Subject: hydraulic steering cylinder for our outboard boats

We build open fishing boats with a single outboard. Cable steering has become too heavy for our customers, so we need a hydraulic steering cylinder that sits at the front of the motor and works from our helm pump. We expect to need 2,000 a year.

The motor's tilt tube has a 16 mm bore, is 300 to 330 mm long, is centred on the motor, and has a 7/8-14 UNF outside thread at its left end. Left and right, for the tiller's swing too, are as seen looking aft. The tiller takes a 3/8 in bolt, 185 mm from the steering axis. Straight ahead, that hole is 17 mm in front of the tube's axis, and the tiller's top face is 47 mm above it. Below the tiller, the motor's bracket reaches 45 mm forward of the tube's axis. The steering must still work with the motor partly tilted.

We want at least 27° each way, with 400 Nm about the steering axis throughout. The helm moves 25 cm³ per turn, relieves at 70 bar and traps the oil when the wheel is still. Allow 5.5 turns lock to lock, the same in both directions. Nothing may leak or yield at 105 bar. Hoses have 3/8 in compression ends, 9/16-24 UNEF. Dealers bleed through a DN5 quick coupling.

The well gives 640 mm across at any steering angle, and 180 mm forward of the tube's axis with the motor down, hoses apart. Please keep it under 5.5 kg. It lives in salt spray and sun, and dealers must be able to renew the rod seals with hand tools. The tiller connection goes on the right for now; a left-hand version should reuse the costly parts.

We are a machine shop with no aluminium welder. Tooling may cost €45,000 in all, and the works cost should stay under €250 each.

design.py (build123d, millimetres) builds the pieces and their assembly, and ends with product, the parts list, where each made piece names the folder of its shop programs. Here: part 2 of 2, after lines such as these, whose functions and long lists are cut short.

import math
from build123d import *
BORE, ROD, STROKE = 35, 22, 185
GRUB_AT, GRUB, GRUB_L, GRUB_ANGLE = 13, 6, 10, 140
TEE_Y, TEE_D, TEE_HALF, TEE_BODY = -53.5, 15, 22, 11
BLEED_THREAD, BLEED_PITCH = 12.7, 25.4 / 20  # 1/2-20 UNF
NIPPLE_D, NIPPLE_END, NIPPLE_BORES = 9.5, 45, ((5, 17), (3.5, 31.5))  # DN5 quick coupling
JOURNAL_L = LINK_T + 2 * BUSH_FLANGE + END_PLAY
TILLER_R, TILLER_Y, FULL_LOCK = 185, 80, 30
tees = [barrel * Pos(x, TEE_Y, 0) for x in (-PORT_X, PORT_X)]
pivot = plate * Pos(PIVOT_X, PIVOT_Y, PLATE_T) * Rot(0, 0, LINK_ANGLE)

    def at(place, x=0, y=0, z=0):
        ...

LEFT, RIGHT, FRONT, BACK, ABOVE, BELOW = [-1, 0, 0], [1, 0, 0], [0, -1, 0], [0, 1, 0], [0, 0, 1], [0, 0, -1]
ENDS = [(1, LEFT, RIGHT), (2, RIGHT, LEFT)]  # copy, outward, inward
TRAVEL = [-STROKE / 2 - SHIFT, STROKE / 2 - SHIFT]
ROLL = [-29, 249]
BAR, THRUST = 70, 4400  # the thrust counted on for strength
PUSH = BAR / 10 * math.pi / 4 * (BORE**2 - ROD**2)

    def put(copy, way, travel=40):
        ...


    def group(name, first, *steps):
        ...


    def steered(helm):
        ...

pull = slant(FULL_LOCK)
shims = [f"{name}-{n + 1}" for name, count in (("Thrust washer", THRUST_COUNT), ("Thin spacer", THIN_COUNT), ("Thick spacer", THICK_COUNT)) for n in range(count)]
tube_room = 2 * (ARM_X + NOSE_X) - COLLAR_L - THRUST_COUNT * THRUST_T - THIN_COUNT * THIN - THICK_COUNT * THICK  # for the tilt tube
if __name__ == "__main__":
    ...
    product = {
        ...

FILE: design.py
        "stops": [
            {"joint": "steer.slide", "at": TRAVEL[0], "between": ["Piston-1", "Cartridge-2"]},
            {"joint": "steer.slide", "at": TRAVEL[1], "between": ["Piston-1", "Cartridge-1"]},
            {"joint": "steer.turn", "at": ROLL[0], "between": ["Link-1", "Support rod-1"]},
            {"joint": "steer.turn", "at": ROLL[1], "between": ["Link plate-1", "Support arm-2"]},
            {"joint": "collar.slide", "at": 0, "between": ["Adjusting collar-1", "Support arm-1"]},
            {"joint": "collar.slide", "at": tube_room, "between": [shims[-1], "Support arm-2"]},
            *[{"joint": f"shim {k}", "at": 0, "between": pair} for k, pair in enumerate(zip(shims, ["Adjusting collar-1", *shims]))],
            *[{"joint": f"shim {k}", "at": tube_room, "between": [shims[-1], "Support arm-2"]} for k in range(len(shims))],
            *[{"joint": f"{joint} {n}", "at": end, "between": [f"Bleed nipple-{n}", f"{other}-{n}"]}
              for n in (1, 2) for joint, end, other in (("bleed", 0, "Bleed nut"), ("valve", 0, "Tee"), ("valve", BLEED_PITCH, "Bleed nut"))],
        ],
        "order": [
            {"put": ["Piston rod-1"]},
            group("piston", "Piston-1", put("Piston O-ring-1", RIGHT), put("Piston seal-1", LEFT), put("Wear band-1", RIGHT)),
            put("@piston", LEFT, 320), put("Barrel-1", RIGHT, 420),
            *[step for n, out, inward in ENDS for step in (
                group(f"cartridge {n}", f"Cartridge-{n}", put(f"Rod seal-{n}", inward), put(f"Guide bush-{n}", inward), put(f"Wiper-{n}", out), put(f"Cartridge O-ring-{n}", inward)),
                put(f"@cartridge {n}", out, 210), put(f"Lock screw-{n}", FRONT),
                group(f"tee {n}", f"Tee-{n}", put(f"Tee locknut-{n}", BACK), put(f"Tee washer-{n}", BACK), put(f"Port O-ring-{n}", BACK)),
                put(f"@tee {n}", FRONT),
                group(f"nipple {n}", f"Bleed nipple-{n}", put(f"Bleed O-ring-{n}", LEFT)),
                put(f"@nipple {n}", RIGHT), put(f"Bleed nut-{n}", RIGHT), put(f"Blanking cap-{n}", ABOVE))],
            group("link", "Link-1", put("Pivot bush-1", BELOW), put("Pivot bush-2", ABOVE), put("Tiller bush-1", BELOW), put("Tiller bush-2", ABOVE),
                  put("Tiller sleeve-1", ABOVE), put("Sleeve keeper-1", BELOW), put("Pivot pin-1", ABOVE, 60), put("Link plate-1", BELOW),
                  put("Washer-3", BELOW), put("Locknut-3", BELOW)),
            put("@link", ABOVE, 60), put("Plate screw-1", ABOVE), put("Plate screw-2", ABOVE), put("Locking disc-1", ABOVE), put("Disc screw-1", ABOVE),
            *[group(f"arm {n}", f"Support arm-{n}", put(f"Arm insert-{n}", inward)) for n, out, inward in ENDS],
            put("@arm 1", LEFT, 100), put("Tab washer-1", LEFT), put("Rod bolt-1", LEFT),
            put("Support rod-1", RIGHT, 70), put("Washer-1", LEFT), put("Locknut-1", LEFT),
            group("collar", "Adjusting collar-1", put("Collar screw-1", [0, -math.sin(math.radians(GRUB_ANGLE)), math.cos(math.radians(GRUB_ANGLE))])),
            put("@collar", RIGHT, 440), *[put(copy, RIGHT, 440) for copy in shims],
            put("@arm 2", RIGHT, 100), put("Washer-2", RIGHT), put("Locknut-2", RIGHT), put("Tab washer-2", RIGHT), put("Rod bolt-2", RIGHT),
        ],
        "show": [
            *[{"move": steered(helm), "seconds": 1.2} for helm in (-FULL_LOCK, 0, FULL_LOCK)],
            {"move": {"bleed 2": 360, "valve 2": BLEED_PITCH}, "seconds": 0.7},
            {"move": {"bleed 2": 0, "valve 2": 0}, "seconds": 0.7},
            {"move": {"steer.slide": 0, "swing": 0, "tiller": 0}, "seconds": 1.1},
        ],
        "stands": False,
        "mounted": ["Support rod-1"],
        "part_of": "outboard motor",
        "spec": {
            "size": [592, None, None],
            "grams": 5400,
            "mates": [["Adjusting collar-1", "7/8-14"], ["Tee-1", "9/16-24"], ["Tee-2", "9/16-24"]],
            # The thrust is rated as pressure times area; seals and guides take about a tenth of it at full lock
            "work": [{"drive": "steer.slide", "by": "fluid", "out": "steer.slide", "travel": STROKE, "newtons": round(0.9 * PUSH), "rated": round(PUSH)}],
            # The link's pull at full lock: the thrust, and 2.3 kN across the barrel
            "loads": [{"in": "Barrel-1", "bar": BAR},
                      {"on": "Pivot pin-1", "newtons": round(THRUST / math.cos(pull)), "way": [math.cos(pull), -math.sin(pull), 0], "at": at(pivot, z=JOURNAL_L / 2)}],
            "flows": [flow for n, tee in enumerate(tees, 1) for flow in (
                {"of": "mineral oil", "bar": BAR, "in": at(tee, 2 - TEE_HALF), "out": at(tee, y=-TEE_Y - (BORE + ROD) / 4), "bore": 3.5},
                {"of": "mineral oil", "bar": BAR, "in": at(tee, 2 - TEE_HALF), "out": at(tee, NIPPLE_END - 2),
                 "open": {f"bleed {n}": 360, f"valve {n}": BLEED_PITCH}, "shut": {f"bleed {n}": 0, f"valve {n}": 0}})],
        },
    }
